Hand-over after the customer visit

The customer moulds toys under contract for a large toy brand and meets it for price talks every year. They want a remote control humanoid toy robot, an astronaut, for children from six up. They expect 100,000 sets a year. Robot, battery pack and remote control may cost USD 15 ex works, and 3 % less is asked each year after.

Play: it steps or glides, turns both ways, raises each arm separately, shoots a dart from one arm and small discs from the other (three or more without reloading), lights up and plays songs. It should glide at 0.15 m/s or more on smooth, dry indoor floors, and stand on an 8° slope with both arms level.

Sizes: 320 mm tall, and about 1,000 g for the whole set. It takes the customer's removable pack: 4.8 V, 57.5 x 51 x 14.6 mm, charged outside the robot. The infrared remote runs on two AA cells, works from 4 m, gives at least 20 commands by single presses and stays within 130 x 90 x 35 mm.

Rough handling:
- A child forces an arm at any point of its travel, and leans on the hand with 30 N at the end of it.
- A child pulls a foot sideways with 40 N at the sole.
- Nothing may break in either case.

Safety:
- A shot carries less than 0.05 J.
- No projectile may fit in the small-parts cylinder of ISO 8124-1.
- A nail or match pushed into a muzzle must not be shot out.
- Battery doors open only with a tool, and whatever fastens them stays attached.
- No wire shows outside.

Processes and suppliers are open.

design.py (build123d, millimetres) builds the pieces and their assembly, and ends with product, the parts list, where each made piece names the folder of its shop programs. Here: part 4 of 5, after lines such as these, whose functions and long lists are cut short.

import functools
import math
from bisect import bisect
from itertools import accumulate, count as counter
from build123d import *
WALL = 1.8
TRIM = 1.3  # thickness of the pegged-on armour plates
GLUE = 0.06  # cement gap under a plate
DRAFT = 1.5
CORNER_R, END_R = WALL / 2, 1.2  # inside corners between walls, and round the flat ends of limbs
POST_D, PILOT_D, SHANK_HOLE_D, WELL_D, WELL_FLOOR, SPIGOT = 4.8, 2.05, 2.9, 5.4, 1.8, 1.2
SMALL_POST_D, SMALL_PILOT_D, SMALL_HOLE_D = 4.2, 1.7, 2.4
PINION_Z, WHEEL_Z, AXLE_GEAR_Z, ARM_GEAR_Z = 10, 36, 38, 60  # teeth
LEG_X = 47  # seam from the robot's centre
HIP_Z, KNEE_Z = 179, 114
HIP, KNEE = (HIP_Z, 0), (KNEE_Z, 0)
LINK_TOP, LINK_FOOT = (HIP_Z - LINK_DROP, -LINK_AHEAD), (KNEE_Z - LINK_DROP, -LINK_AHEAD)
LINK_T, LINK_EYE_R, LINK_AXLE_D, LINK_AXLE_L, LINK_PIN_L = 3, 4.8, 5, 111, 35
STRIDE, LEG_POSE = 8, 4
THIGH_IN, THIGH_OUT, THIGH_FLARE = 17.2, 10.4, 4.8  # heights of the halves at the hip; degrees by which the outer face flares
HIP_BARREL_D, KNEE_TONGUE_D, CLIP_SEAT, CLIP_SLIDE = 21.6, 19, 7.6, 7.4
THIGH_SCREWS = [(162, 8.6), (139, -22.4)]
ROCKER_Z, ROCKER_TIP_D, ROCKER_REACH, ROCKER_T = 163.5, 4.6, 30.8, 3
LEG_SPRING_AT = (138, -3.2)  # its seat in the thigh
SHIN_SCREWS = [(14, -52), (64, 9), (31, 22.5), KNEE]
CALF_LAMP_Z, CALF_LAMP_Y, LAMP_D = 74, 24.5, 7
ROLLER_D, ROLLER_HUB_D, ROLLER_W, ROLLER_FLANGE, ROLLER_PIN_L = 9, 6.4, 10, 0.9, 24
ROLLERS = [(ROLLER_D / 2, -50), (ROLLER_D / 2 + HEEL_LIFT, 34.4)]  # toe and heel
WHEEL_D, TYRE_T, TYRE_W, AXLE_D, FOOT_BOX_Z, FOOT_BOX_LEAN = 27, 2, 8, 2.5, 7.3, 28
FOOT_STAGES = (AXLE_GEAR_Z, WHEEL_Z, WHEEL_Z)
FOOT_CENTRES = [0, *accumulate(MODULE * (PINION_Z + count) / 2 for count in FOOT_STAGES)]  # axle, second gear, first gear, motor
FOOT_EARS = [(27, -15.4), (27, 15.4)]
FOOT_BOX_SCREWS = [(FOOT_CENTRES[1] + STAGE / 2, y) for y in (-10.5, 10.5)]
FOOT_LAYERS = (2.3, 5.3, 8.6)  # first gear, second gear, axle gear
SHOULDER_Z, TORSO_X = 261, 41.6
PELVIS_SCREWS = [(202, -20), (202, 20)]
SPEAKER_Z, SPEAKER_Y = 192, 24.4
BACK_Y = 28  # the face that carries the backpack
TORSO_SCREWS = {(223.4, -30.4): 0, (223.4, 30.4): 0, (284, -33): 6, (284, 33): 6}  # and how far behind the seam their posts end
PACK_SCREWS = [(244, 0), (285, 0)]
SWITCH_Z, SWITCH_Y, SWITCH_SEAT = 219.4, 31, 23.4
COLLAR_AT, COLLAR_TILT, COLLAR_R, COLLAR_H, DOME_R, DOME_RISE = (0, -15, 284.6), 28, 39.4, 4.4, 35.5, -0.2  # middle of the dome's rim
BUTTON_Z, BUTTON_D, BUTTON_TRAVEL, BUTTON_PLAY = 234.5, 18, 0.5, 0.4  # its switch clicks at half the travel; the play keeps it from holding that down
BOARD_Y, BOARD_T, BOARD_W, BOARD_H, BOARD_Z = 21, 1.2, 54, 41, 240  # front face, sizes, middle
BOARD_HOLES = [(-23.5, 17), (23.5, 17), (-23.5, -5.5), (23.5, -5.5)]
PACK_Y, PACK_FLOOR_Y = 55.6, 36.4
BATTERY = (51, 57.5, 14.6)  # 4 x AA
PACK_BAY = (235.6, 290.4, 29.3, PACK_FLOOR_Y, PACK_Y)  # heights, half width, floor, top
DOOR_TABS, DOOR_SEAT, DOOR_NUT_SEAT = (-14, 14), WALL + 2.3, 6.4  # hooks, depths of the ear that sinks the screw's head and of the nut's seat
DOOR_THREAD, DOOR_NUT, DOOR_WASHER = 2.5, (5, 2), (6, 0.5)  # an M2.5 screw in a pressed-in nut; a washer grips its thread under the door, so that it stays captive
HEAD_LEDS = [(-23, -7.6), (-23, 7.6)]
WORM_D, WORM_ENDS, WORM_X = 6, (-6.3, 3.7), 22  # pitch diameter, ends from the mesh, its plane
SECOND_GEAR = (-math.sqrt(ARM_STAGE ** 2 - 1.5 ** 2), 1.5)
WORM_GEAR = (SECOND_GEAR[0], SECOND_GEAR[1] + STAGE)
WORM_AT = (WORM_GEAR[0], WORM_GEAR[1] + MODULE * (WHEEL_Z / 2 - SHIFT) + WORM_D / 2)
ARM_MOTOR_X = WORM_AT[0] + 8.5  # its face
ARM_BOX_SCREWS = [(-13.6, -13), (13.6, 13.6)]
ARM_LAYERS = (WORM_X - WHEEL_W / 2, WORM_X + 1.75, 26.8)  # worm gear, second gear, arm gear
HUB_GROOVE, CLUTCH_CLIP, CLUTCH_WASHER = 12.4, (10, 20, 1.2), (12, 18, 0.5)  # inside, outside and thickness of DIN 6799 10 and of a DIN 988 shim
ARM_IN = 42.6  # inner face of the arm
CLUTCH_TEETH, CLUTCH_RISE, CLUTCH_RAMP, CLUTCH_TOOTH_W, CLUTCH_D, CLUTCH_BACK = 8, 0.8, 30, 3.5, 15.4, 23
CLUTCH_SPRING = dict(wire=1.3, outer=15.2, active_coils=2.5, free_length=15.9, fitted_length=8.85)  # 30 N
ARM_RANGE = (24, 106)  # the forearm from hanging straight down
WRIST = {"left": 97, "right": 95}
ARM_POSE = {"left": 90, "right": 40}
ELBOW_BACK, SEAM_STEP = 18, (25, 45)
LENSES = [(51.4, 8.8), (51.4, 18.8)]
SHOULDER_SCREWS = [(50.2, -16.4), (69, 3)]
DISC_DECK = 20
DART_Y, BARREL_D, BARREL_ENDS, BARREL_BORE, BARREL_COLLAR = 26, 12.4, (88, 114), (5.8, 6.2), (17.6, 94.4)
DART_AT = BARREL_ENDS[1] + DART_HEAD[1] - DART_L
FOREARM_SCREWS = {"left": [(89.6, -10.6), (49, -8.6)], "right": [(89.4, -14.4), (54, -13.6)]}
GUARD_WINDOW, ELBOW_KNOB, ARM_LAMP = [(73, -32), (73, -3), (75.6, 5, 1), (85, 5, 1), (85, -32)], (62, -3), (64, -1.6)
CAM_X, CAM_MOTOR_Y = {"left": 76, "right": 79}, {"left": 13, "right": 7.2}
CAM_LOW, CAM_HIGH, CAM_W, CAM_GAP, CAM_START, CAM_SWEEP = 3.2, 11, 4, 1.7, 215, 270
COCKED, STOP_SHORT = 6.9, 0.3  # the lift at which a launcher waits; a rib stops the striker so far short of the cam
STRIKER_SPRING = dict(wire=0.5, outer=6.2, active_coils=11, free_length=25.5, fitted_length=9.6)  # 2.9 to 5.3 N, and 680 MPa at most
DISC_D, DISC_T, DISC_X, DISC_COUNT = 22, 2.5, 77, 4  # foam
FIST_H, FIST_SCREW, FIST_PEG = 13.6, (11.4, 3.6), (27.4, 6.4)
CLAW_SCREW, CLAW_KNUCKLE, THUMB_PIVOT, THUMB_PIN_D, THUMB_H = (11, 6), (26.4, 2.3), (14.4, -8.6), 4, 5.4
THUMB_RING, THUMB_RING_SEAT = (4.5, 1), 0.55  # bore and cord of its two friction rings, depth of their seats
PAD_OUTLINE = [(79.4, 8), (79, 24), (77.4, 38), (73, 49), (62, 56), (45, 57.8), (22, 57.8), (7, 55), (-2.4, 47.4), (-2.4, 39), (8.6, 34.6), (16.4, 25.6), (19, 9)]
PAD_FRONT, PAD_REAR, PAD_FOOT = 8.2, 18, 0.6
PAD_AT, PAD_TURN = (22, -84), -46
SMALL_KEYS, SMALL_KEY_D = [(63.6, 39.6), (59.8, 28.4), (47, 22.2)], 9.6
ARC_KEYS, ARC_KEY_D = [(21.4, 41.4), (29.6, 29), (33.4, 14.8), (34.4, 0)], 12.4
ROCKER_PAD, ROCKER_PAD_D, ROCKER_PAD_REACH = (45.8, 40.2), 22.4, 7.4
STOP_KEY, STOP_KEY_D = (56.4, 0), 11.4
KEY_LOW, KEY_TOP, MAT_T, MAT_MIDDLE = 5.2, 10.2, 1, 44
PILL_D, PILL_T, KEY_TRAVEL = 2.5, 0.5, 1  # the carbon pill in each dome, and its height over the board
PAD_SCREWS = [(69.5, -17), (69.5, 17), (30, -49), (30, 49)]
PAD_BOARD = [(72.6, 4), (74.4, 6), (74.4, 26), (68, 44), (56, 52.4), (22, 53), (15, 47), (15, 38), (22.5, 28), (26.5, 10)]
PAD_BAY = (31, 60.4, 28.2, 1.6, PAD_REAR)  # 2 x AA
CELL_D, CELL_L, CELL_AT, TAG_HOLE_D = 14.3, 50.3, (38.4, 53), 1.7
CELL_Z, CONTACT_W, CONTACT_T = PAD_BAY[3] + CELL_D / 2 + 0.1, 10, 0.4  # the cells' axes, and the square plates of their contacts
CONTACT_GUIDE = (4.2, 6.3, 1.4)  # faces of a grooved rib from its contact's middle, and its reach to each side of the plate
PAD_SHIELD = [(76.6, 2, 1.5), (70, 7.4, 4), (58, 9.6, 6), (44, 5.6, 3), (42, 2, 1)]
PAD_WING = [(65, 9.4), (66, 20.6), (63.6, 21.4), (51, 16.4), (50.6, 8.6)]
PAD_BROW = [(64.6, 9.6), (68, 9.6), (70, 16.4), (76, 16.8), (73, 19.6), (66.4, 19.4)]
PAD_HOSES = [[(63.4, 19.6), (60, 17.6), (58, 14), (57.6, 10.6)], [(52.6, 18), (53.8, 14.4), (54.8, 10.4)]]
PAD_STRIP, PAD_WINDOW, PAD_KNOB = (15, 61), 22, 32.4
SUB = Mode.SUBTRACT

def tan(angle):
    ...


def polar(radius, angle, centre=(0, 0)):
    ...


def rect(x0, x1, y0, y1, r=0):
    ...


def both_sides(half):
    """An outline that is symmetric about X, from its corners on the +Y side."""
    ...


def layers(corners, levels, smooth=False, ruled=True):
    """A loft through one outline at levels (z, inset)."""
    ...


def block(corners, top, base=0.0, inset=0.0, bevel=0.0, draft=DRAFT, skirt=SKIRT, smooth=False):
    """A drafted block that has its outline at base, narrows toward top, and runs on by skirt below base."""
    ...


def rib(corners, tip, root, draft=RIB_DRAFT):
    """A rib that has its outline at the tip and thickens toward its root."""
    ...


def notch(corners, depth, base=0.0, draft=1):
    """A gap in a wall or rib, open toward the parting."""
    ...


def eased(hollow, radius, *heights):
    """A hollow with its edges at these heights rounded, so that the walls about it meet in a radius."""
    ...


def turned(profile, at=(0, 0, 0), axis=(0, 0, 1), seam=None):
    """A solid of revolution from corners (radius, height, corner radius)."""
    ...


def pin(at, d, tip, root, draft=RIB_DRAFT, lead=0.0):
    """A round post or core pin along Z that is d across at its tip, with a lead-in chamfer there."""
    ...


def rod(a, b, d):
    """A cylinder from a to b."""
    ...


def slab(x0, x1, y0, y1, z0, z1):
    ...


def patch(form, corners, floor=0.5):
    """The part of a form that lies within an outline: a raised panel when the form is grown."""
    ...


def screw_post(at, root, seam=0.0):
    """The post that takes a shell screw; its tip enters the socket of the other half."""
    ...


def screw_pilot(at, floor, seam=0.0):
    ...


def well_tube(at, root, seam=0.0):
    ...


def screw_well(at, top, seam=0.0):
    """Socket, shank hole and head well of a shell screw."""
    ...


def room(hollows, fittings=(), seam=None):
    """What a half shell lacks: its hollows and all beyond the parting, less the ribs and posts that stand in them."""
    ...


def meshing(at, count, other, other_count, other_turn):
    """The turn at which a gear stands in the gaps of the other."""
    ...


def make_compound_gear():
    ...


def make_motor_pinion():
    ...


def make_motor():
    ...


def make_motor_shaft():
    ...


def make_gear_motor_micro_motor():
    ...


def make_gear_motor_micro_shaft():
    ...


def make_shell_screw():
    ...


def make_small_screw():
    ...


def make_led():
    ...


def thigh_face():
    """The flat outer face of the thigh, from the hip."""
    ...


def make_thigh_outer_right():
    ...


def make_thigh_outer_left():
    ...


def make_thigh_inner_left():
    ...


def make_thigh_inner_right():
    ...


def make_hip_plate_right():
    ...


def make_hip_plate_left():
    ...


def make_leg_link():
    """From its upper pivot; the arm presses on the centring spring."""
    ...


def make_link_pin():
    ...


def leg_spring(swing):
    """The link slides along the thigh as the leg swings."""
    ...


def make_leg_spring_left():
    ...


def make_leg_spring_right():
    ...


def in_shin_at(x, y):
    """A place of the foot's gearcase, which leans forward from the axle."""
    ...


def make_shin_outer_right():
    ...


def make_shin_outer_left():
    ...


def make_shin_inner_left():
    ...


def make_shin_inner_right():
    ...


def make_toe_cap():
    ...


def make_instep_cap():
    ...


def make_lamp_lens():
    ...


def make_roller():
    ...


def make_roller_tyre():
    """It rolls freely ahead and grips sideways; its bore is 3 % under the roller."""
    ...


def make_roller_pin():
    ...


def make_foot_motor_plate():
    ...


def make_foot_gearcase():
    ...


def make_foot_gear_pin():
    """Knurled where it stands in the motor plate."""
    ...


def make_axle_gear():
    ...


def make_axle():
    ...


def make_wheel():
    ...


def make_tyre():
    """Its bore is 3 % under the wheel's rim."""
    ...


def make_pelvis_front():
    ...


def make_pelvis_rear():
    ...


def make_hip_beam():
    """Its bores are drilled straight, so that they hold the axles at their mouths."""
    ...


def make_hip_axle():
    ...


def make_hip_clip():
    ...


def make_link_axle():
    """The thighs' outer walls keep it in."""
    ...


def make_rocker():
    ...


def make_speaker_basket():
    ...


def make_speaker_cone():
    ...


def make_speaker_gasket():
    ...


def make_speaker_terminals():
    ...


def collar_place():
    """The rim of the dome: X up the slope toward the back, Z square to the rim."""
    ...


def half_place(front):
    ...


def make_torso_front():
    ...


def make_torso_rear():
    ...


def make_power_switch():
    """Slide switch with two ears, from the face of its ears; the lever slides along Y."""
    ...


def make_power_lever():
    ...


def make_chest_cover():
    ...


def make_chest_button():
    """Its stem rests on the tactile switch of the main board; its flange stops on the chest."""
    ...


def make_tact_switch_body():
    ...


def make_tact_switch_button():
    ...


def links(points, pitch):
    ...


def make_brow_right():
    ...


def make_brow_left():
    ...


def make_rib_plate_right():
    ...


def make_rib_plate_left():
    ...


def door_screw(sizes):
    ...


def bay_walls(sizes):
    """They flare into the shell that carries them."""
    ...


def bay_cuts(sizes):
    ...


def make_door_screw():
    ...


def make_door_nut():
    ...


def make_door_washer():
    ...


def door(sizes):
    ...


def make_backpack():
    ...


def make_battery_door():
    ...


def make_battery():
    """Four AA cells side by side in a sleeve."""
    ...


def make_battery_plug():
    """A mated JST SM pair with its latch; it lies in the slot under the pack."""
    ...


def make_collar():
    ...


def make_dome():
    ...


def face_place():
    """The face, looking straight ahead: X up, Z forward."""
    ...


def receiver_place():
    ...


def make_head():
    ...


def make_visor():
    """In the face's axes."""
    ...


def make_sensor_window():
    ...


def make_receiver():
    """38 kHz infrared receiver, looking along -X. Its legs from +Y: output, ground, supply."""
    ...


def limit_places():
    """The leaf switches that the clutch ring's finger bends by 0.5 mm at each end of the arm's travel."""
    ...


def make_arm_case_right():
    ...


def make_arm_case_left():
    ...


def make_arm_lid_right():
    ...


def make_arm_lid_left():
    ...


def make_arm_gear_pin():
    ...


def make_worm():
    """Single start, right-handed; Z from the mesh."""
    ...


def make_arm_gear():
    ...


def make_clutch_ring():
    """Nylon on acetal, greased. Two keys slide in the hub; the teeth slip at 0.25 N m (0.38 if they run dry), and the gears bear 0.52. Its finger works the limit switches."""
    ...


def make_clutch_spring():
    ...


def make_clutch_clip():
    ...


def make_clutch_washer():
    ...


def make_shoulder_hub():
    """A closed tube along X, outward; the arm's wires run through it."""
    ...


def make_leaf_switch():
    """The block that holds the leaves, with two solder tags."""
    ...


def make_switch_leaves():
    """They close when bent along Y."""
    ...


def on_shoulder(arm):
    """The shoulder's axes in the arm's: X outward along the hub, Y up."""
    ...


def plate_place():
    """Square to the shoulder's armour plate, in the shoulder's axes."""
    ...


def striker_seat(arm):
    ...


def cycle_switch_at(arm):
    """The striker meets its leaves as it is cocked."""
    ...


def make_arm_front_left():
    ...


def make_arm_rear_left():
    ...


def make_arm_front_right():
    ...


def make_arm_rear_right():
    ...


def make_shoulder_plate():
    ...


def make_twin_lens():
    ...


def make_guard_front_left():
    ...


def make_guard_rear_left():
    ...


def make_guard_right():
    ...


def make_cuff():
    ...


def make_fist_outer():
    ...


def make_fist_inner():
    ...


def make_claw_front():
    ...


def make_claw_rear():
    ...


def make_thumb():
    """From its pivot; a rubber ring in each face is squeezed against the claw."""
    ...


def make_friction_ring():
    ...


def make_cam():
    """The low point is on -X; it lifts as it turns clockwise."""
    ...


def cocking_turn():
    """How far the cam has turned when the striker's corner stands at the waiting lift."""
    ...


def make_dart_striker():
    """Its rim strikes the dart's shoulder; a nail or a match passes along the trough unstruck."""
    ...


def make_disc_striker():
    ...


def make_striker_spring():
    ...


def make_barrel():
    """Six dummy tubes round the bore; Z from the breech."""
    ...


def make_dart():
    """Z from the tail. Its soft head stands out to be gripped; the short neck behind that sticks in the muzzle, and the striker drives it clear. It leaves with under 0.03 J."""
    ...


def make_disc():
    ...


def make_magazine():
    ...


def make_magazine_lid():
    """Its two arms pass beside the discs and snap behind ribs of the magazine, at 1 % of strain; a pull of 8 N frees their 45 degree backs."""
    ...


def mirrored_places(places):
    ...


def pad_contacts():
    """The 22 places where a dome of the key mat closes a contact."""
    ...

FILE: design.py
@functools.cache
def pad_form(front, inset):
    high, edge = (PAD_FRONT, 4.4) if front else (PAD_REAR, 6.4)
    low = high - edge
    wall = [(z, inset + z * tan(DRAFT)) for z in range(-2, int(low), 2)]
    arc = [(low + (edge - inset) * math.sin(a) / math.sin(1.3), low * tan(DRAFT) + inset + (0.7 * edge - inset) * (1 - math.cos(a)) + 0.1 * a) for a in (0.1, 0.5, 0.9, 1.3)]
    return layers(both_sides(PAD_OUTLINE), wall + arc, True, False) & block(rect(PAD_FOOT + inset, 90, -70, 70), 30, draft=0.5, skirt=5)


def pad_knobs():
    return [turned([(0, 74.6), (5.3, 74.6), (5, 80.8, 0.5), (3.6, 80.9), (3.4, 81.4), (0, 81.5)], (0, side * PAD_KNOB, 0), (1, 0, 0), (0, 0, -1)) for side in (-1, 1)]


def pad_gaps():
    return [notch(rect(74, 84, -9, 9), 2.6), *(rod((38, side * 52, 0), (38, side * 62, 0), 3.1) for side in (-1, 1))]  # the infrared LED's opening, the strips' pegs


def make_remote_front():
    top = PAD_FRONT
    relief = [block(both_sides(PAD_SHIELD), top + 1.7, top - 2.6, bevel=1.2, skirt=0), *pad_knobs(),
              *(block([(x, side * y) for x, y in shape], top + high, top - 1.6, bevel=0.4, skirt=0) for shape, high in ((PAD_WING, 0.6), (PAD_BROW, 1.2)) for side in (-1, 1)),
              *(pin(at, 1.8, top + 1.3, top - 1, lead=0.4) for points in PAD_HOSES for at in mirrored_places(links(points, 1.5))),
              block(both_sides([(25.4, 10, 30), (22.4, 24, 16), (14, 34.6, 10), (6.4, 38.4, 1), (11.4, 35.6), (18.6, 25.4, 10), (21.4, 9.4, 30)]), top + 0.5, top - 1.4, skirt=0)]
    keys = [*((at, SMALL_KEY_D) for at in mirrored_places(SMALL_KEYS)), *((at, ARC_KEY_D) for at in mirrored_places(ARC_KEYS)), *((at, ROCKER_PAD_D) for at in mirrored_places([ROCKER_PAD])), (STOP_KEY, STOP_KEY_D)]
    fittings = [*(screw_post(at, top) for at in PAD_SCREWS), *(pin(at, 2.4, BOARD_T + MAT_T, top) for at in mirrored_places([(45, 12), (39.6, 23), (70, 8)])),
                *(rib(rect(ROCKER_PAD[0] - 0.55, ROCKER_PAD[0] + 0.55, *sorted((side * 51.7, side * 58))), KEY_LOW - 1.4, top) for side in (-1, 1))]
    with BuildPart() as shell:
        add([pad_form(True, 0), *relief])
        add(room([pad_form(True, WALL), *pad_gaps()], fittings), mode=SUB)
        add([*(pin(at, d + 0.4, top - WALL - 0.1, top + 3, 1) for at, d in keys), *(screw_pilot(at, top - 1.1) for at in PAD_SCREWS)], mode=SUB)
    return shell.part


def contact_tags():
    return [(x, side * (PAD_BAY[2] - 0.5)) for x in CELL_AT for side in (-1, 1)]


def contact_slots():
    return [slab(x - 1, x + 1, *sorted((side * (PAD_BAY[2] - 1.15), side * (PAD_BAY[2] - 0.05))), -1, 3) for x in CELL_AT for side in (-1, 1)]


def contact_guides():
    """Each contact slides down two grooved ribs, which take the spring's thrust off its tag. The door rests on their tips."""
    (near, far, reach), wide, thick = CONTACT_GUIDE, CONTACT_W / 2 + 0.1, CONTACT_T / 2 + 0.05
    groove = rib(rect(-wide, wide, -thick, thick), CELL_Z - CONTACT_W / 2 - 0.05, PAD_REAR, 0.5)
    pair = [rib(rect(*sorted((way * near, way * far)), -reach, reach), PAD_REAR - WALL - 0.05, PAD_BAY[3] - 0.1, 0.5).cut(groove) for way in (-1, 1)]
    return [Pos(*at) * guide for at in contact_tags() for guide in pair]


def make_remote_rear():
    with BuildPart() as shell:
        add([pad_form(False, 0), *pad_knobs()])
        add(room([eased(pad_form(False, WALL), CORNER_R, PAD_REAR - WALL), *pad_gaps()], [*(well_tube(at, PAD_REAR) for at in PAD_SCREWS), *bay_walls(PAD_BAY)]), mode=SUB)
        add([*bay_cuts(PAD_BAY), *contact_slots(), *(screw_well(at, 24) for at in PAD_SCREWS)], mode=SUB)
        add(contact_guides())
    return shell.part


def make_remote_door():
    return door(PAD_BAY)


def key(d, top=KEY_TOP):
    """A cap with a flange under the shell and a stem on the mat's dome."""
    r, flange = d / 2, PAD_FRONT - WALL - 0.1
    return turned([(0, KEY_LOW), (1.3, KEY_LOW), (1.4, top - 1.4), (r - 1.35, top - 1.5), (r - 1.25, KEY_LOW + 0.1), (r + 0.75, KEY_LOW + 0.1), (r + 0.75, flange), (r, flange), (r - 0.08, top - 0.3, 0.7), (r / 2, top), (0, top)])


def make_small_key():
    return key(SMALL_KEY_D)


def make_arc_key():
    return key(ARC_KEY_D)


def make_stop_key():
    return key(STOP_KEY_D, KEY_TOP + 1.4)


def make_rocker_pad():
    r, flange = ROCKER_PAD_D / 2, PAD_FRONT - WALL - 0.1
    with BuildPart() as pad:
        add(turned([(0, KEY_TOP - 2), (r - 1.35, KEY_TOP - 1.8), (r - 1.25, KEY_LOW + 0.1), (r + 0.75, KEY_LOW + 0.1), (r + 0.75, flange), (r, flange), (r - 0.08, KEY_TOP - 0.3, 0.7), (0, KEY_TOP - 0.5)]))
        add([*(pin(polar(ROCKER_PAD_REACH, 90 * k), 2.6, KEY_LOW, KEY_TOP - 1) for k in range(4)), pin((0, 0), 2.6, BOARD_T + MAT_T + 0.75, KEY_TOP - 1, lead=0.6)])  # the pivot lets one contact close, but not all four
        add([Rot(0, 0, 90 * k) * block([(3, -1.6), (r - 1.6, -3.4, 0.6), (r - 1.6, 3.4, 0.6), (3, 1.6)], KEY_TOP + 0.4, KEY_TOP - 1, bevel=0.4, skirt=0) for k in range(4)])
        add([slab(-0.8, 0.8, *sorted((side * (r + 0.05), side * (r + 2))), 0, 7) for side in (-1, 1)], mode=SUB)  # a rib of the shell keeps it from turning
    return pad.part


def pad_plate(thick, hole):
    with BuildPart() as plate:
        with BuildSketch():
            Polygon(*both_sides(PAD_BOARD)[::-1], align=None)
            with Locations(*PAD_SCREWS):
                Circle(hole / 2, mode=SUB)
        extrude(amount=thick, dir=(0, 0, 1))
    return plate.part


def make_remote_board():
    with BuildPart() as board:
        add(pad_plate(BOARD_T, POST_D + 0.4))
        with Locations(*contact_tags()):
            Hole(TAG_HOLE_D / 2)
    return board.part


def mat_domes():
    return [(x - MAT_MIDDLE, y) for x, y in pad_contacts()]


def make_key_mat():
    """From its middle, toward which it shrinks; Z from the board's face."""
    top, face = KEY_LOW - BOARD_T, KEY_TRAVEL + 0.2
    with BuildPart() as mat:
        add([Pos(-MAT_MIDDLE, 0) * pad_plate(MAT_T, POST_D + 0.4), *(turned([(0, 0.5), (3.7, 0.5), (3.7, 1.1), (2.1, 2.4), (2, top), (0, top)], (*at, 0)) for at in mat_domes())])
        add([turned([(0, -0.1), (3.2, -0.1), (3.1, 0.9), (1.75, 2), (1.7, face), (0, face)], (*at, 0)) for at in mat_domes()], mode=SUB)
        add([Pos(*at, KEY_TRAVEL) * make_carbon_pill() for at in mat_domes()], mode=SUB)
    return mat.part


def make_carbon_pill():
    return pin((0, 0), PILL_D, 0, PILL_T, 0)


def pad_rim(grown):
    """The shells' side wall about the seam."""
    return layers(both_sides(PAD_OUTLINE), [(-6, -grown), (6, -grown)], True)


def side_on():
    """X up, Z out of the remote's side."""
    return Rot(90, 0, 0)


def top_on():
    """Z out of the remote's top."""
    return Rot(0, -90, 0)


def make_side_strip():
    with BuildPart() as strip:
        add(patch(side_on() * pad_rim(TRIM), rect(*PAD_STRIP, -3.4, 3.4, 3), 45))
        add(side_on() * pad_rim(0.1), mode=SUB)
        add(pin((38, 0), 2.8, 55.4, 58.6, lead=0.3))  # peg
    return strip.part


def make_emitter_window():
    with BuildPart() as pane:
        add(patch(top_on() * pad_rim(1.9), rect(-4, 4, -PAD_WINDOW, PAD_WINDOW, 3.6), 70))
        add(top_on() * pad_rim(0.1), mode=SUB)
        add([rib(rect(-2.4, 2.4, y - 0.6, y + 0.6), 77.6, 80.2) for y in (-8.2, 8.2)])  # locate it in the opening
    return pane.part


def make_cell():
    r = CELL_D / 2
    return turned([(0, 0), (r - 0.4, 0), (r, 0.5), (r, 48.6), (r - 0.4, 49.1), (2.55, 49.1), (2.55, CELL_L), (0, CELL_L)])


def cell_contact(reach, d):
    """Z toward the cell; its tag passes through the bay's floor to the board."""
    tag, half = CELL_Z + BOARD_T, CONTACT_W / 2
    return slab(-half, half, -half, half, 0, CONTACT_T).fuse(slab(-0.8, 0.8, -tag, -4, 0, CONTACT_T), turned([(d / 2 - 0.45, 0.2), (d / 2, 0.2), (2, reach), (0, reach), (0, reach - 0.4), (1.6, reach - 0.4)]))


def make_spring_contact():
    return cell_contact(2 * PAD_BAY[2] - CELL_L - 1.6, 8)


def make_plus_contact():
    return cell_contact(1, 5)


def make_main_board():
    with BuildPart() as board:
        with BuildSketch():
            RectangleRounded(BOARD_W, BOARD_H, 2)
            with Locations(*BOARD_HOLES):
                Circle(SMALL_HOLE_D / 2, mode=SUB)
        extrude(amount=BOARD_T)
    return board.part


# ---------------------------------------------------------------- places
SIDES = {"left": 1, "right": -1}
UP, DOWN, AHEAD, BEHIND, ACROSS = Vector(0, 0, 1), Vector(0, 0, -1), Vector(0, -1, 0), Vector(0, 1, 0), Vector(1, 0, 0)
OVER = Rot(180, 0, 0)


def leg_plane(x, z=0.0):
    return Location(Plane((x, 0, z), x_dir=UP, z_dir=-ACROSS))


def facing(way, at=(0, 0), z=0.0, turn=0.0):
    """At height z on one side of a seam, with Z pointing away from it."""
    return Pos(*at, way * z) * Rot(0, 0, turn) * (Location() if way > 0 else OVER)


def in_well(way, at, seam=0.0):
    return Pos(0, 0, seam) * facing(way, at, SPIGOT + WELL_FLOOR)


def thigh(s):
    return leg_plane(s * LEG_X) * Pos(*HIP) * Rot(0, 0, s * LEG_POSE) * Pos(-HIP_Z, 0)


def link(s):
    return leg_plane(s * LEG_X) * Pos(*LINK_TOP) * Rot(0, 0, s * LEG_POSE)


def shin(s):
    """The link keeps it upright."""
    return Pos(point(thigh(s), *KNEE) - (0, 0, KNEE_Z)) * leg_plane(0)


def foot(s):
    return Pos(point(shin(s), 0, 0))


def foot_box(s):
    return shin(s) * facing(-s, in_shin_at(0, 0), FOOT_BOX_Z, -FOOT_BOX_LEAN)


def foot_train(s):
    """Places of the axle gear, the second and first gears and the motor's pinion."""
    centres, turns = [(x, 0) for x in FOOT_CENTRES], [0]
    for k, count in enumerate(FOOT_STAGES):
        turns.append(meshing(centres[k + 1], PINION_Z, centres[k], count, turns[k]))
    return [foot_box(s) * Pos(*at, z) * Rot(0, 0, turn) for at, z, turn in zip(centres, (0, FOOT_LAYERS[1], FOOT_LAYERS[0], FOOT_LAYERS[0] - 0.2), turns)]


def foot_motor(s):
    return foot_box(s) * Pos(FOOT_CENTRES[3], 0, 0) * Rot(0, 0, 90)


def calf_lamp(s):
    return shin(s) * Pos(CALF_LAMP_Z, CALF_LAMP_Y, 0) * Rot(-90, 0, 0)


def rocker_place():
    return Pos(0, 0, ROCKER_Z) * Rot(0, 0, -math.degrees(math.asin((HIP_Z - ROCKER_Z) * tan(LEG_POSE) / ROCKER_REACH)))


def arm_train(arm):
    """Places of the arm gear, the second gear, the worm gear and the worm."""
    box, way, first = leg_plane(0, SHOULDER_Z), -SIDES[arm], ARM_POSE[arm] - 90
    second = meshing(SECOND_GEAR, PINION_Z, (0, 0), ARM_GEAR_Z, first)
    third = meshing(WORM_GEAR, PINION_Z, SECOND_GEAR, WHEEL_Z, second)
    worm = Location(Plane((*WORM_AT, way * WORM_X), x_dir=(0, -1, 0), z_dir=(-1, 0, 0))) * Rot(0, 0, WHEEL_Z * (90 - third))
    return [box * facing(way, turn=first), box * facing(way, SECOND_GEAR, ARM_LAYERS[1], second), box * facing(way, WORM_GEAR, ARM_LAYERS[0], third), box * worm]


def in_arm_box(arm, at=(0, 0), z=0.0, turn=0.0):
    return leg_plane(0, SHOULDER_Z) * facing(-SIDES[arm], at, z, turn)


def arm_motor(arm):
    return in_arm_box(arm, (ARM_MOTOR_X, WORM_AT[1]), WORM_X) * Rot(0, -90, 0)


def limit_switches(arm):
    return [in_arm_box(arm, (p.position.X, p.position.Y), p.position.Z, p.orientation.Z) for p in limit_places()]

def shoulder(arm):
    s = SIDES[arm]
    return Pos(0, 0, SHOULDER_Z) * Rot(-ARM_POSE[arm], 0, 0) * Location(Plane((0, 0, 0), x_dir=ACROSS * s, z_dir=AHEAD * s))


def upper_arm(arm):
    return shoulder(arm) * on_shoulder(arm).inverse()


def forearm(arm):
    return upper_arm(arm) * Pos(0, 0, -SIDES[arm] * ELBOW_BACK)


def hand(arm):
    return forearm(arm) * Pos(WRIST[arm], 0, 0) * Rot(0 if arm == "left" else -90, 0, 0)


def launcher_motor(arm):
    return forearm(arm) * Pos(CAM_X[arm], CAM_MOTOR_Y[arm], 0) * Rot(-90, 0, 0)


def cycle_switch(arm):
    return forearm(arm) * facing(SIDES[arm], cycle_switch_at(arm), -11.5, -90)


def point(place, *at):
    return (place * Pos(*at)).position


def axis_of(place, k=2):
    return (place.x_axis, place.y_axis, place.z_axis)[k].direction


def numbered(name, uses):
    """The copies' names for each use."""
    number = counter(1)
    return {use: [f"{name}-{next(number)}" for _ in places] for use, places in uses.items()}


def one(*names):
    return [f"{name}-1" for name in names]


def put(copies, way=UP, travel=60, **more):
    """A step of the assembly."""
    return {"put": [copies] if isinstance(copies, str) else copies, "from": way, "travel": travel, **more}


def group(name, first, steps, way=UP, travel=100):
    """What is built aside, and then put in as one."""
    return [{"group": name, "steps": [{"put": [first]}, *steps]}, put("@" + name, way, travel)]


def hinge(name, on, moves, at, axis, **more):
    return {"name": name, "type": "hinge", "on": on, "moves": moves, "at": at, "axis": axis, **more}


def slide(name, on, moves, place, way, span, **more):
    return {"name": name, "type": "slide", "on": on, "moves": moves, "at": place.position, "axis": way, "range": span, **more}


def wire(d, colour, stops):
    """Stops are (body, place)."""
    ways = [(b[1] - a[1]).normalized() for a, b in zip(stops, stops[1:])]
    return {"d": d, "finish": f"{colour} rubber", "through": [[body, at, (a + b).normalized()] for (body, at), a, b in zip(stops, ways[:1] + ways, ways + ways[-1:])]}


def route(body, place, points):
    return [(body, point(place, *at)) for at in points]


def harness(d, starts, trunk, *leads):
    """Wires that lie side by side along a trunk, each from its own start. A lead is its route from the trunk on, and then the end of each of its cores."""
    wires = []
    for row, (branch, *ends) in enumerate(leads):
        for column, (end, colour) in enumerate(zip(ends, ("red", "black", "yellow"))):
            path, across, stops = [*trunk, *branch], ACROSS, []
            for k, (body, at) in enumerate(path):
                way = (path[min(k + 1, len(path) - 1)][1] - path[max(k - 1, 0)][1]).normalized()
                across = (across - way * across.dot(way)).normalized()
                stops.append((body, at + across * d * (column - (len(ends) - 1) / 2) + way.cross(across) * d * (row - (len(leads) - 1) / 2) * (k < len(trunk))))
            wires.append(wire(d, colour, starts[len(wires)] + stops + end))
    return wires


if __name__ == "__main__":
    legs, arms = list(SIDES.values()), list(SIDES)
    front, rear, collar, along_x = half_place(True), half_place(False), collar_place(), Rot(0, 90, 0) * Rot(0, 0, 90)
    board = Location(Plane((0, BOARD_T - BOARD_Y, BOARD_Z), x_dir=ACROSS, z_dir=AHEAD))
    switch, speaker = rear * Pos(SWITCH_Z, 0, SWITCH_SEAT), rear * Pos(SPEAKER_Z, 0, SPEAKER_Y) * Rot(0, 0, 90)
    magazine = forearm("right") * OVER
    arm_lamp = forearm("right") * Pos(*ARM_LAMP, 21)
    pad = Pos(*PAD_AT, -PAD_FOOT) * Rot(0, 0, PAD_TURN) * front
    pad_back = pad * OVER
    contact_y = PAD_BAY[2] - 0.3
    cell_ends = [[pad_back * Location(Plane((x, -way * contact_y, CELL_Z), x_dir=(-way, 0, 0), z_dir=(0, way, 0))) for way in (s, -s)] for x, s in zip(CELL_AT, (1, -1))]

    shell_screws = {"pelvis": [rear * in_well(1, at) for at in PELVIS_SCREWS], "torso": [rear * in_well(1, at, back) for at, back in TORSO_SCREWS.items()],
                    "backpack": [rear * Pos(*at, PACK_FLOOR_Y) for at in PACK_SCREWS],
                    "claw": [hand("left") * in_well(-1, CLAW_SCREW)], "fist": [hand("right") * in_well(-1, FIST_SCREW)],
                    "remote": [pad_back * in_well(1, at) for at in PAD_SCREWS]}
    small_screws = {"board": [board * Pos(*at) * OVER for at in BOARD_HOLES], "switch": [switch * Pos(0, y, -0.5) * OVER for y in (-9.5, 9.5)]}
    for side, s in SIDES.items():
        shell_screws |= {f"{side} thigh": [thigh(s) * in_well(s, at) for at in THIGH_SCREWS], f"{side} shin": [shin(s) * in_well(s, at) for at in SHIN_SCREWS],
                         f"{side} arm": [*(shoulder(side) * in_well(-s, at) for at in SHOULDER_SCREWS), *(forearm(side) * in_well(-s, at) for at in FOREARM_SCREWS[side])]}
        small_screws |= {f"{side} foot box": [foot_box(s) * Pos(*at) * OVER for at in FOOT_BOX_SCREWS], f"{side} foot": [foot_box(s) * Pos(*at) * OVER for at in FOOT_EARS],
                         f"{side} arm box": [in_arm_box(side, at, WORM_X - 1.6) * OVER for at in ARM_BOX_SCREWS]}
    door_tops = [place * Pos(*door_screw(sizes), sizes[4]) for place, sizes in ((rear, PACK_BAY), (pad_back, PAD_BAY))]
    rollers = [shin(s) * facing(-s, at) for at in ROLLERS for s in legs]
    lamps = [*map(calf_lamp, legs), arm_lamp]
    motors = [*map(foot_motor, legs), *map(arm_motor, arms)]
    switches = [*(limit_switches(arm)[k] for k in (0, 1) for arm in arms), *map(cycle_switch, arms)]
    cams = [launcher_motor(arm) * Rot(0, 0, -cocking_turn()) for arm in arms]

    def copies(make, places):
        piece = make()
        return [place * piece for place in places]

    # In pairs, the left comes first.
    assembly = Compound(children=[
        front * make_torso_front(),  # Torso front
        rear * make_torso_rear(),  # Torso rear
        front * make_chest_cover(),  # Chest cover
        front * Pos(BUTTON_Z, 0, 0) * make_chest_button(),  # Chest button
        front * make_brow_left(),  # Brow left
        front * make_brow_right(),  # Brow right
        front * make_rib_plate_left(),  # Rib plate left
        front * make_rib_plate_right(),  # Rib plate right
        rear * make_backpack(),  # Backpack
        rear * make_battery_door(),  # Battery door
        rear * Pos(PACK_BAY[1] - BATTERY[0] / 2 - 0.3, 0, PACK_Y - WALL - 0.2 - BATTERY[2] / 2) * make_battery(),  # Battery
        rear * Pos(265, 0, BACK_Y) * make_battery_plug(),  # Battery plug
        switch * make_power_switch(),  # Power switch
        switch * Pos(0, 1.8, 0) * make_power_lever(),  # Power lever
        board * make_main_board(),  # Main board
        board * Pos(0, BUTTON_Z - BOARD_Z, BOARD_T) * make_tact_switch_body(),  # Reset switch
        board * Pos(0, BUTTON_Z - BOARD_Z, BOARD_T) * make_tact_switch_button(),  # Reset plunger
        collar * make_collar(),  # Collar
        collar * make_dome(),  # Dome
        collar * make_head(),  # Head
        collar * face_place() * make_visor(),  # Visor
        collar * make_sensor_window(),  # Sensor window
        collar * receiver_place() * make_receiver(),  # Receiver
        front * make_pelvis_front(),  # Pelvis front
        rear * make_pelvis_rear(),  # Pelvis rear
        speaker * make_speaker_basket(),  # Speaker basket
        speaker * make_speaker_cone(),  # Speaker cone
        speaker * make_speaker_gasket(),  # Speaker gasket
        speaker * make_speaker_terminals(),  # Speaker terminals
        leg_plane(0) * make_hip_beam(),  # Hip beam
        leg_plane(0) * Pos(*HIP) * make_hip_axle(),  # Hip axle
        leg_plane(0) * Pos(*LINK_TOP, -LINK_AXLE_L / 2) * make_link_axle(),  # Link axle
        rocker_place() * make_rocker(),  # Rocker
        *copies(make_hip_clip, [thigh(s) * facing(-s, HIP, CLIP_SEAT + 0.18) for s in legs]),  # Hip clip
        thigh(1) * make_thigh_outer_left(),  # Thigh outer left
        thigh(1) * make_thigh_inner_left(),  # Thigh inner left
        thigh(-1) * make_thigh_outer_right(),  # Thigh outer right
        thigh(-1) * make_thigh_inner_right(),  # Thigh inner right
        thigh(1) * Pos(*HIP, -THIGH_OUT - GLUE) * Rot(0, -THIGH_FLARE, 0) * make_hip_plate_left(),  # Hip plate left
        thigh(-1) * Pos(0, 0, GLUE) * thigh_face() * make_hip_plate_right(),  # Hip plate right
        *copies(make_leg_link, map(link, legs)),  # Leg link
        *copies(make_link_pin, [shin(s) * Pos(*LINK_FOOT, -LINK_PIN_L / 2) for s in legs]),  # Link pin
        thigh(1) * Pos(*LEG_SPRING_AT) * along_x * make_leg_spring_left(),  # Leg spring left
        thigh(-1) * Pos(*LEG_SPRING_AT) * along_x * make_leg_spring_right(),  # Leg spring right
        shin(1) * make_shin_outer_left(),  # Shin outer left
        shin(1) * make_shin_inner_left(),  # Shin inner left
        shin(-1) * make_shin_outer_right(),  # Shin outer right
        shin(-1) * make_shin_inner_right(),  # Shin inner right
        *copies(make_toe_cap, map(foot, legs)),  # Toe cap
        *copies(make_instep_cap, map(foot, legs)),  # Instep cap
        *copies(make_roller, rollers),  # Roller
        *copies(make_roller_tyre, rollers),  # Roller tyre
        *copies(make_roller_pin, [shin(s) * Pos(*at, -ROLLER_PIN_L / 2) for at in ROLLERS for s in legs]),  # Roller pin
        *copies(make_foot_motor_plate, map(foot_box, legs)),  # Foot motor plate
        *copies(make_foot_gearcase, map(foot_box, legs)),  # Foot gearcase
        *copies(make_foot_gear_pin, [foot_box(s) * Pos(x, 0) for x in FOOT_CENTRES[1:3] for s in legs]),  # Foot gear pin
        *copies(make_axle, map(foot_box, legs)),  # Axle
        *copies(make_axle_gear, map(foot_box, legs)),  # Axle gear
        *copies(make_wheel, [foot_box(s) * Pos(0, 0, -FOOT_BOX_Z) for s in legs]),  # Wheel
        *copies(make_tyre, [foot_box(s) * Pos(0, 0, -FOOT_BOX_Z) for s in legs]),  # Tyre
        *copies(make_compound_gear, [*(foot_train(s)[k] for k in (1, 2) for s in legs), *(arm_train(arm)[k] for k in (1, 2) for arm in arms)]),  # Compound gear
        *copies(make_motor_pinion, [foot_train(s)[3] for s in legs]),  # Motor pinion
        *copies(make_motor, motors),  # Motor
        *copies(make_motor_shaft, motors),  # Motor shaft
        leg_plane(0, SHOULDER_Z) * make_arm_case_left(),  # Arm case left
        leg_plane(0, SHOULDER_Z) * make_arm_case_right(),  # Arm case right
        leg_plane(0, SHOULDER_Z) * make_arm_lid_left(),  # Arm lid left
        leg_plane(0, SHOULDER_Z) * make_arm_lid_right(),  # Arm lid right
        *copies(make_arm_gear_pin, [in_arm_box(arm, at, WORM_X - 10) for at in (SECOND_GEAR, WORM_GEAR) for arm in arms]),  # Arm gear pin
        *copies(make_worm, [arm_train(arm)[3] for arm in arms]),  # Worm
        *copies(make_arm_gear, [arm_train(arm)[0] for arm in arms]),  # Arm gear
        *copies(make_clutch_ring, [arm_train(arm)[0] for arm in arms]),  # Clutch ring
        *copies(make_clutch_spring, [arm_train(arm)[0] * Pos(0, 0, CLUTCH_BACK - CLUTCH_SPRING["fitted_length"]) for arm in arms]),  # Clutch spring
        *copies(make_clutch_washer, [arm_train(arm)[0] * Pos(0, 0, CLUTCH_BACK - CLUTCH_SPRING["fitted_length"] - CLUTCH_WASHER[2]) for arm in arms]),  # Clutch washer
        *copies(make_clutch_clip, [in_arm_box(arm, z=HUB_GROOVE + 0.03, turn=ARM_POSE[arm]) for arm in arms]),  # Clutch clip
        *copies(make_shoulder_hub, [shoulder(arm) * facing(SIDES[arm]) for arm in arms]),  # Shoulder hub
        *copies(make_leaf_switch, switches),  # Leaf switch
        *copies(make_switch_leaves, switches),  # Switch leaves
        upper_arm("left") * make_arm_front_left(),  # Arm front left
        upper_arm("left") * make_arm_rear_left(),  # Arm rear left
        upper_arm("right") * make_arm_front_right(),  # Arm front right
        upper_arm("right") * make_arm_rear_right(),  # Arm rear right
        *copies(make_shoulder_plate, [shoulder(arm) * plate_place() for arm in arms]),  # Shoulder plate
        *copies(make_twin_lens, [shoulder("left"), shoulder("right") * Pos(2 * LENSES[0][0], 0, 0) * Rot(0, 180, 0)]),  # Twin lens
        forearm("left") * make_guard_front_left(),  # Guard front left
        forearm("left") * make_guard_rear_left(),  # Guard rear left
        forearm("right") * make_guard_right(),  # Guard right
        *copies(make_cuff, [hand(arm) * along_x for arm in arms]),  # Cuff
        hand("left") * make_claw_front(),  # Claw front
        hand("left") * make_claw_rear(),  # Claw rear
        hand("left") * Pos(*THUMB_PIVOT) * make_thumb(),  # Thumb
        *copies(make_friction_ring, [hand("left") * facing(way, THUMB_PIVOT, THUMB_H + (0.2 - THUMB_RING_SEAT) / 2) for way in (1, -1)]),  # Friction ring
        hand("right") * make_fist_outer(),  # Fist outer
        hand("right") * make_fist_inner(),  # Fist inner
        *copies(make_gear_motor_micro_motor, map(launcher_motor, arms)),  # Gearmotor
        *copies(make_gear_motor_micro_shaft, cams),  # Gearmotor shaft
        *copies(make_cam, [place * Pos(0, 0, CAM_GAP) for place in cams]),  # Cam
        forearm("left") * Pos(-COCKED, 0, 0) * make_dart_striker(),  # Dart striker
        forearm("right") * Pos(-COCKED, 0, 0) * make_disc_striker(),  # Disc striker
        *copies(make_striker_spring, [forearm(arm) * Pos(*striker_seat(arm)) * along_x for arm in arms]),  # Striker spring
        forearm("left") * Pos(BARREL_ENDS[0], DART_Y) * along_x * make_barrel(),  # Barrel
        forearm("left") * Pos(DART_AT, DART_Y) * along_x * make_dart(),  # Dart
        magazine * make_magazine(),  # Magazine
        magazine * make_magazine_lid(),  # Magazine lid
        *copies(make_disc, [magazine * Pos(DISC_X, 0, DISC_DECK + k * DISC_T) for k in range(DISC_COUNT)]),  # Disc
        *copies(make_lamp_lens, lamps),  # Lamp lens
        *copies(make_led, [*(place * Pos(0, 0, -5) for place in lamps), *(collar * Pos(*at, -COLLAR_H - 1) for at in HEAD_LEDS)]),  # LED
        pad * make_remote_front(),  # Remote front
        pad_back * make_remote_rear(),  # Remote rear
        pad_back * make_remote_door(),  # Remote door
        pad * make_remote_board(),  # Remote board
        pad * Pos(MAT_MIDDLE, 0, BOARD_T) * make_key_mat(),  # Key mat
        *copies(make_carbon_pill, [pad * Pos(*at, BOARD_T + KEY_TRAVEL) for at in pad_contacts()]),  # Carbon pill
        *copies(make_small_key, [pad * Pos(*at) for at in mirrored_places(SMALL_KEYS)]),  # Small key
        *copies(make_arc_key, [pad * Pos(*at) for at in mirrored_places(ARC_KEYS)]),  # Arc key
        *copies(make_rocker_pad, [pad * Pos(*at) for at in mirrored_places([ROCKER_PAD])]),  # Rocker pad
        pad * Pos(*STOP_KEY) * make_stop_key(),  # Stop key
        *copies(make_side_strip, [place * side_on().inverse() for place in (pad, pad_back)]),  # Side strip
        pad * top_on().inverse() * make_emitter_window(),  # Emitter window
        pad * Pos(73, 0, -0.25) * along_x * make_led(),  # Infrared LED
        *copies(make_spring_contact, [minus for minus, _ in cell_ends]),  # Spring contact
        *copies(make_plus_contact, [plus for _, plus in cell_ends]),  # Plus contact
        *copies(make_cell, [minus * Pos(0, 0, 2 * contact_y - CELL_L - 1) for minus, _ in cell_ends]),  # Cell
        *copies(make_door_screw, [top * Pos(0, 0, WALL - DOOR_SEAT) for top in door_tops]),  # Door screw
        *copies(make_door_washer, [top * Pos(0, 0, -DOOR_SEAT - DOOR_WASHER[1] - 0.2) for top in door_tops]),  # Door washer
        *copies(make_door_nut, [top * Pos(0, 0, -DOOR_NUT_SEAT - DOOR_NUT[1]) * Rot(0, 0, 30) for top in door_tops]),  # Door nut
        *copies(make_shell_screw, sum(shell_screws.values(), [])),  # Shell screw
        *copies(make_small_screw, sum(small_screws.values(), [])),  # Small screw
    ])

    WHITE, BLUE, GREY, SILVER, TINT, NATURAL = "#f6f6f4 plastic", "#1565ad plastic", "#2d2d2f plastic", "#858587 paint", "clear #0a6fd0 plastic", "#efeadc plastic"
    MADE = [
        ("ABS", WHITE, "Torso front, Torso rear, Chest cover, Chest button, Backpack, Battery door, Collar, Head, Pelvis front, Pelvis rear, Hip beam, Thigh outer left, Thigh inner left, Thigh outer right, "
         "Thigh inner right, Shin outer left, Shin inner left, Shin outer right, Shin inner right, Arm case left, Arm case right, Arm lid left, Arm lid right, "
         "Arm front left, Arm rear left, Arm front right, Arm rear right, Magazine, Remote front, Remote rear, Remote door"),
        ("ABS", BLUE, "Rib plate left, Rib plate right, Hip plate left, Hip plate right, Instep cap, Shoulder plate, Side strip"),
        ("ABS", SILVER, "Brow left, Brow right, Visor, Toe cap, Guard front left, Guard rear left, Guard right"),
        ("ABS", GREY, "Claw front, Claw rear, Thumb, Fist outer, Fist inner, Barrel, Small key, Arc key, Rocker pad"),
        ("PC", "clear", "Dome"),
        ("PC", TINT, "Lamp lens"),
        ("PC", "#0868c4 plastic", "Cuff, Twin lens, Magazine lid, Stop key, Emitter window"),
        ("PC", "#101c3c plastic", "Sensor window"),
        ("acetal (POM)", NATURAL, "Rocker, Leg link, Roller, Foot motor plate, Foot gearcase, Axle gear, Wheel, Compound gear, Motor pinion, Worm, Arm gear, Shoulder hub, Cam, Dart striker, Disc striker"),
        ("PA6", NATURAL, "Clutch ring"),
        ("rubber NR", "black rubber", "Tyre, Roller tyre"), ("TPE", "#2d2d2f rubber", "Dart"), ("foam", "#1565ad foam", "Disc"), ("silicone", "grey rubber", "Key mat"),
        ("cold-heading steel C10C", "nickel", "Axle, Foot gear pin"), ("bolt steel 23MnB4", "nickel", "Hip axle"),
        ("spring steel", "steel", "Leg spring left, Leg spring right, Clutch spring, Striker spring"),
        ("FR4", "green", "Main board, Remote board")]
    MOTOR, GEARMOTOR, SPEAKER = "small brushed DC motor 130, 6 V, 12500 rpm, knurled shaft, noise-suppressed", "micro metal gear motor N20, 6 V, 60 rpm", "small loudspeaker 28 x 5, 8 ohm, 0.5 W"
    SLIDE_SWITCH, LEAF_SWITCH, TACT_SWITCH = "panel slide switch SPDT, ears at 19 mm, 3 A", "leaf switch, normally open, 0.5 A", "tactile switch 6 x 6 x 5, surface mount, 1.6 N"
    BOUGHT = {
        "Motor": (MOTOR, "steel", 16.6), "Motor shaft": (MOTOR, "steel", 0.3), "Gearmotor": (GEARMOTOR, "steel", 8.5), "Gearmotor shaft": (GEARMOTOR, "steel", 1.5),
        "Battery": ("NiMH battery pack 4 x AA, 4.8 V, 700 mAh, with resettable fuse and keyed plug", "green plastic", 88), "Battery plug": ("JST SM plug and socket, 2 poles, 3 A", "black plastic", 1.2),
        "Power switch": (SLIDE_SWITCH, "steel", 1.8), "Power lever": (SLIDE_SWITCH, "black plastic", 0.2), "Reset switch": (TACT_SWITCH, "black plastic", 0.25), "Reset plunger": (TACT_SWITCH, "grey plastic", 0.034),
        "Leaf switch": (LEAF_SWITCH, "black plastic", 0.15), "Switch leaves": (LEAF_SWITCH, "phosphor bronze", 0.04), "Receiver": ("infrared receiver VS1838B, 38 kHz", "black plastic", 0.5),
        "Speaker basket": (SPEAKER, "zinc steel", 5.2), "Speaker cone": (SPEAKER, "black", 0.16), "Speaker gasket": (SPEAKER, "grey", 0.08), "Speaker terminals": (SPEAKER, "green", 0.03),
        "Infrared LED": ("infrared LED 3 mm, 940 nm, 50 mA", "clear", 0.1), "Carbon pill": ("conductive silicone pill for key mats, 2.5 x 0.5, under 100 ohm", "black rubber", 0.005),
        "Clutch washer": ("shim ring DIN 988, 12 x 18 x 0.5", "steel", 0.55), "Door washer": ("nylon retaining washer for captive screws M2.5", "white plastic", 0.014),
        "Link axle": ("hardened and ground steel shaft 5 h6 x 111", "steel", 17), "Spring contact": ("AA battery contact with conical spring", "nickel", 0.5), "Plus contact": ("AA battery contact with pip", "nickel", 0.3)}
    STANDARD = {"Shell screw": "TAPPING 2.6x8", "Small screw": "TAPPING 2.2x6.5", "Roller pin": "ISO2338 2x24", "Arm gear pin": "ISO2338 2x20", "Link pin": "ISO2338 5x35",
                "Hip clip": "DIN6799 5", "Clutch clip": "DIN6799 10", "Door screw": "ISO7045 M2.5x8", "Door nut": "ISO4032 M2.5", "Friction ring": "ORING 4.5x1", "LED": "LED 3", "Cell": "CELL AA"}
    pieces = {name: {"folder": name.lower().replace(" ", "_"), "material": material, "finish": finish} for material, finish, names in MADE for name in names.split(", ")}
    pieces |= {name: {"bought": bought, "finish": finish, "grams": grams} for name, (bought, finish, grams) in BOUGHT.items()}
    pieces |= {name: {"bought": bought} for name, bought in STANDARD.items()}
    for name in ("Hip clip", "Switch leaves", "Speaker cone", "Door washer"):
        pieces[name]["flexible"] = True

    big, small = numbered("Shell screw", shell_screws), numbered("Small screw", small_screws)
    screw = lambda use: put(big[use], axis_of(shell_screws[use][0]), 45) if use in big else put(small[use], axis_of(small_screws[use][0]), 30)
    bodies = {"body": one("Torso front"), "rocker": one("Rocker"), "thumb": ["Thumb-1", "Friction ring-1", "Friction ring-2"], "dart": one("Dart"), "disc": one("Disc"), "power lever": one("Power lever"),
              "chest button": one("Chest button", "Reset plunger")}
    joins, joints, stops, loops, couples, followers, bends, springs, drives, arm_steps = ([] for _ in range(10))
    leg_steps = {}
    joints.append(hinge("rocker", "body", "rocker", (0, 0, ROCKER_Z), UP))

    for k, (side, s) in enumerate(SIDES.items()):
        mine = lambda name, pair=0: f"{name}-{2 * pair + k + 1}"
        own = lambda name: f"{name} {side}-1"
        leaf = lambda pair: [mine("Leaf switch", pair), mine("Switch leaves", pair)]
        out, inward = ACROSS * s, ACROSS * -s

        # A leg: the parallel link keeps the sole flat, the rocker swings the legs against each other, and a motor drives the foot's wheel at 49.2 to 1.
        # The wheels also drive the stride. A full one takes a couple of 70 N mm from the floor, and the toe rollers' rubber, 64 mm ahead, gives 90 to 150 before it skids:
        # so a short pulse on one wheel steps that foot ahead, and the robot turns only when the pulse goes on with the legs at their stops.
        # At 4.4 V behind its bridge a 130 motor runs free at 8900 rpm and stalls at 2.5 mN m; the tyre slips at less than half of that.
        train = foot_train(s)
        bodies |= {f"{side} thigh": [own("Thigh outer"), own("Thigh inner"), own("Hip plate"), own("Leg spring"), *big[f"{side} thigh"]], f"{side} link": [mine("Leg link")],
                   f"{side} shin": [own("Shin outer"), own("Shin inner"), *map(mine, ("Toe cap", "Instep cap", "Link pin", "Foot motor plate", "Foot gearcase", "Motor", "Lamp lens", "LED")),
                                    *(mine(name, pair) for name in ("Roller pin", "Foot gear pin") for pair in (0, 1)), *big[f"{side} shin"], *small[f"{side} foot"], *small[f"{side} foot box"]],
                   f"{side} wheel": [*map(mine, ("Axle", "Axle gear", "Wheel", "Tyre"))], f"{side} foot gear 2": [mine("Compound gear")], f"{side} foot gear 1": [mine("Compound gear", 1)],
                   f"{side} foot rotor": [mine("Motor shaft"), mine("Motor pinion")],
                   **{f"{side} {end} roller": [mine("Roller", pair), mine("Roller tyre", pair)] for pair, end in enumerate(("toe", "heel"))}}
        span = [-STRIDE - s * LEG_POSE, STRIDE - s * LEG_POSE]
        spinning = [f"{side} {name}" for name in ("wheel", "foot gear 2", "foot gear 1", "foot rotor")]
        joints += [hinge(f"{side} hip", "body", f"{side} thigh", point(thigh(s), *HIP), -ACROSS, range=span), hinge(f"{side} knee", f"{side} thigh", f"{side} shin", point(thigh(s), *KNEE), -ACROSS),
                   hinge(f"{side} link", "body", f"{side} link", link(s).position, -ACROSS), *(hinge(name, f"{side} shin", name, place.position, ACROSS) for name, place in zip(spinning, train)),
                   *(hinge(f"{side} {end} roller", f"{side} shin", f"{side} {end} roller", point(shin(s), *at), ACROSS) for end, at in zip(("toe", "heel"), ROLLERS))]
        stops += [{"joint": f"{side} hip", "at": end, "between": [own("Thigh inner"), "Link axle-1"]} for end in span]
        loops += [{"between": [f"{side} link", f"{side} shin"], "at": point(shin(s), *LINK_FOOT), "axis": ACROSS},
                  {"type": "slot", "between": [f"{side} thigh", "rocker"], "at": point(rocker_place(), s * ROCKER_REACH, 0), "axis": ACROSS,
                   "along": (axis_of(thigh(s), 0) * ROCKER_REACH + out * (HIP_Z - ROCKER_Z)).normalized()}]
        gears = [mine("Axle gear"), mine("Compound gear"), mine("Compound gear", 1), mine("Motor pinion")]
        couples += [{"follows": spinning[n + 1], "drive": spinning[n], "ratio": -count / PINION_Z, "between": [gears[n + 1], gears[n]]} for n, count in enumerate(FOOT_STAGES)]
        springs.append({"copy": own("Leg spring"), "from": [f"{side} thigh", point(thigh(s), *LEG_SPRING_AT)],
                        "to": [f"{side} link", point(thigh(s), LEG_SPRING_AT[0] + leg_spring(s * LEG_POSE)["fitted_length"], LEG_SPRING_AT[1])]})
        drives.append({"joint": f"{side} wheel", "by": [mine("Motor"), mine("Motor shaft")], "rated": 0.02, "peak": 0.085, "speed": 835})
        joins += [[mine("Motor pinion"), mine("Motor shaft"), "press"], [mine("Axle gear"), mine("Axle"), "press"], [mine("Wheel"), mine("Axle"), "press"], [mine("Tyre"), mine("Wheel"), "press"],
                  *([mine("Foot gear pin", pair), mine("Foot motor plate"), "press"] for pair in (0, 1)), *([mine("Roller tyre", pair), mine("Roller", pair), "press"] for pair in (0, 1)),
                  [own("Hip plate"), own("Thigh outer"), "glue"], [mine("Toe cap"), own("Shin outer"), "glue"],
                  [mine("Instep cap"), mine("Toe cap"), "glue"], [mine("Lamp lens"), own("Shin outer"), "glue"], [mine("Hip clip"), "Hip axle-1", "snap"]]
        foot_drive = [put([mine("Foot gear pin"), mine("Foot gear pin", 1)], out), put([mine("Motor"), mine("Motor shaft")], inward), put(mine("Motor pinion"), out), put(mine("Compound gear", 1), out),
                      put(mine("Compound gear"), out), *group(f"{side} axle", mine("Axle"), [put(mine("Axle gear"), out)], out), put(mine("Foot gearcase"), out), screw(f"{side} foot box"),
                      *group(f"{side} tyre", mine("Wheel"), [put(mine("Tyre"), inward)], inward)]
        leg_steps[side] = [*group(f"{side} leg", own("Shin outer"), [
            *group(f"{side} foot drive", mine("Foot motor plate"), foot_drive, inward), screw(f"{side} foot"), put([mine("Roller pin"), mine("Roller pin", 1), mine("Link pin")], inward),
            *(step for pair in (0, 1) for step in group(f"{side} roller {pair + 1}", mine("Roller", pair), [put(mine("Roller tyre", pair), inward)], inward)),
            *group(f"{side} calf lamp", mine("Lamp lens"), [put(mine("LED"), AHEAD)], inward),
            *group(f"{side} thigh", own("Thigh outer"), [put(mine("Leg link"), inward), put(own("Leg spring"), inward), put(own("Thigh inner"), inward), screw(f"{side} thigh")], inward),
            put(own("Shin inner"), inward), screw(f"{side} shin"), {"put": [mine("Toe cap")], "path": [UP * 3, AHEAD * 60]}, {"put": [mine("Instep cap")], "path": [UP * 3, AHEAD * 60]}], out),
            {"put": [mine("Hip clip")], "path": [axis_of(thigh(s), 0) * -CLIP_SLIDE, out * 30]}, put(own("Hip plate"), out)]

        # An arm: a worm and two spur stages, 778 to 1, lift it through a slip clutch; in the forearm a cam cocks the launcher.
        # Gears and clutch run in plastic-safe grease. The right arm is raised level to fire, and the next disc then drops.
        train, ahead, along = arm_train(side), axis_of(shoulder(side)) * s, axis_of(forearm(side), 0)
        shot, striker_copy = ("dart", "Dart striker-1") if s > 0 else ("disc", "Disc striker-1")
        bodies |= {f"{side} arm": [own("Arm front"), own("Arm rear"), *map(mine, ("Shoulder hub", "Arm gear", "Clutch ring", "Clutch spring", "Clutch washer", "Clutch clip", "Shoulder plate", "Twin lens", "Cuff", "Gearmotor", "Striker spring")),
                                   *leaf(2), *big[f"{side} arm"]],
                   f"{side} arm gear 2": [mine("Compound gear", 2)], f"{side} arm gear 1": [mine("Compound gear", 3)], f"{side} arm rotor": [mine("Motor shaft", 1), mine("Worm")],
                   f"{shot} cam": [mine("Gearmotor shaft"), mine("Cam")], f"{shot} striker": [striker_copy]}
        joints += [hinge(f"{side} shoulder", "body", f"{side} arm", (s * ARM_IN, 0, SHOULDER_Z), -ACROSS, range=[end - ARM_POSE[side] for end in ARM_RANGE]),
                   *(hinge(f"{side} arm gear {n}", "body", f"{side} arm gear {n}", train[3 - n].position, -ACROSS) for n in (2, 1)),
                   hinge(f"{side} arm rotor", "body", f"{side} arm rotor", train[3].position, axis_of(train[3])),
                   hinge(f"{shot} cam", f"{side} arm", f"{shot} cam", cams[k].position, -axis_of(cams[k])),
                   slide(f"{shot} striker", f"{side} arm", f"{shot} striker", forearm(side) * Pos(*striker_seat(side)), along, [COCKED + CAM_LOW - CAM_HIGH, COCKED - STOP_SHORT])]
        stops.append({"joint": f"{shot} striker", "at": COCKED - STOP_SHORT, "between": [striker_copy, own("Arm rear")]})
        couples += [{"follows": f"{side} arm gear 2", "drive": f"{side} shoulder", "ratio": -ARM_GEAR_Z / PINION_Z, "between": [mine("Compound gear", 2), mine("Arm gear")]},
                    {"follows": f"{side} arm gear 1", "drive": f"{side} arm gear 2", "ratio": -WHEEL_Z / PINION_Z, "between": [mine("Compound gear", 3), mine("Compound gear", 2)]},
                    {"follows": f"{side} arm rotor", "drive": f"{side} arm gear 1", "ratio": -WHEEL_Z, "between": [mine("Worm"), mine("Compound gear", 3)]}]
        followers.append({"joint": f"{shot} striker", "between": [striker_copy, mine("Cam")], "toward": 1})
        bends += [[mine("Switch leaves", pair), copy] for pair, copy in enumerate((mine("Clutch ring"), mine("Clutch ring"), striker_copy))]
        seat = forearm(side) * Pos(*striker_seat(side))
        springs.append({"copy": mine("Striker spring"), "from": [f"{side} arm", seat.position], "to": [f"{shot} striker", point(seat, STRIKER_SPRING["fitted_length"], 0)]})
        drives += [{"joint": f"{side} shoulder", "by": [mine("Motor", 1), mine("Motor shaft", 1)], "rated": 0.15, "peak": 0.24, "speed": 60},
                   {"joint": f"{shot} cam", "by": [mine("Gearmotor"), mine("Gearmotor shaft")], "rated": 0.04, "peak": 0.12, "speed": 220}]
        joins += [[mine("Worm"), mine("Motor shaft", 1), "press"], [mine("Cam"), mine("Gearmotor shaft"), "press"], [mine("Clutch clip"), mine("Shoulder hub"), "snap"],
                  *([mine("Leaf switch", pair), own("Arm lid"), "glue"] for pair in (0, 1)), [mine("Leaf switch", 2), own("Arm rear"), "glue"],
                  [mine("Shoulder plate"), own("Arm front"), "glue"], [mine("Twin lens"), own("Arm front"), "glue"]]
        clutch = [*(put(mine(name), inward) for name in ("Clutch ring", "Clutch spring", "Clutch washer")), put(mine("Clutch clip"), -axis_of(shoulder(side), 1), 20)]
        gearbox = [put([mine("Arm gear pin"), mine("Arm gear pin", 1)], inward), put(mine("Shoulder hub"), out), put(mine("Arm gear"), inward), put(mine("Compound gear", 2), inward), put(mine("Compound gear", 3), inward), *clutch,
                   {"group": f"{side} worm", "steps": [{"put": [mine("Motor", 1), mine("Motor shaft", 1)]}, put(mine("Worm"), DOWN)]}, put(f"@{side} worm", inward),
                   *group(f"{side} lid", own("Arm lid"), [put(leaf(0), inward), put(leaf(1), inward)], inward), screw(f"{side} arm box")]
        if s > 0:
            fitted = group("claw", "Claw front-1", [*(put(copy, -ahead) for copy in ("Friction ring-1", "Thumb-1", "Friction ring-2", "Claw rear-1")), screw("claw"), put("Cuff-1", -along)], ahead) + group("muzzle", striker_copy, [put("Barrel-1", along)], ahead)
            dressed = [put("Guard front left-1", ahead), put("Guard rear left-1", -ahead), put("Dart-1", along, 80)]
        else:
            sideways = axis_of(hand(side))
            fitted = group("fist", "Fist outer-1", [put("Fist inner-1", -sideways), screw("fist"), put("Cuff-2", -along)], ahead) + [put(striker_copy, ahead)]
            dressed = [put("Guard right-1", -ahead), *group("arm lamp", "Lamp lens-3", [put("LED-3", ahead)], -ahead), *(put(f"Disc-{n + 1}", ahead) for n in range(DISC_COUNT)), put("Magazine-1", ahead), put("Magazine lid-1", along)]
        arm_steps += group(f"{side} arm", own("Arm rear"), [
            put(leaf(2), ahead), *group(f"{side} gearbox", own("Arm case"), gearbox, ahead), *fitted, put(mine("Striker spring"), ahead),
            {"group": f"{side} launcher", "steps": [{"put": [mine("Gearmotor"), mine("Gearmotor shaft")]}, put(mine("Cam"), axis_of(cams[k]))]}, put(f"@{side} launcher", ahead),
            put(own("Arm front"), ahead), screw(f"{side} arm"), put(mine("Twin lens"), ahead), put(mine("Shoulder plate"), axis_of(shoulder(side) * plate_place())), *dressed], BEHIND, 160)

    bodies["left arm"] += [*one("Guard front left", "Guard rear left", "Claw front", "Claw rear", "Barrel"), *big["claw"]]
    bodies["right arm"] += [*one("Guard right", "Fist outer", "Fist inner", "Magazine", "Magazine lid"), *(f"Disc-{n + 1}" for n in range(1, DISC_COUNT)), "Lamp lens-3", "LED-3", *big["fist"]]
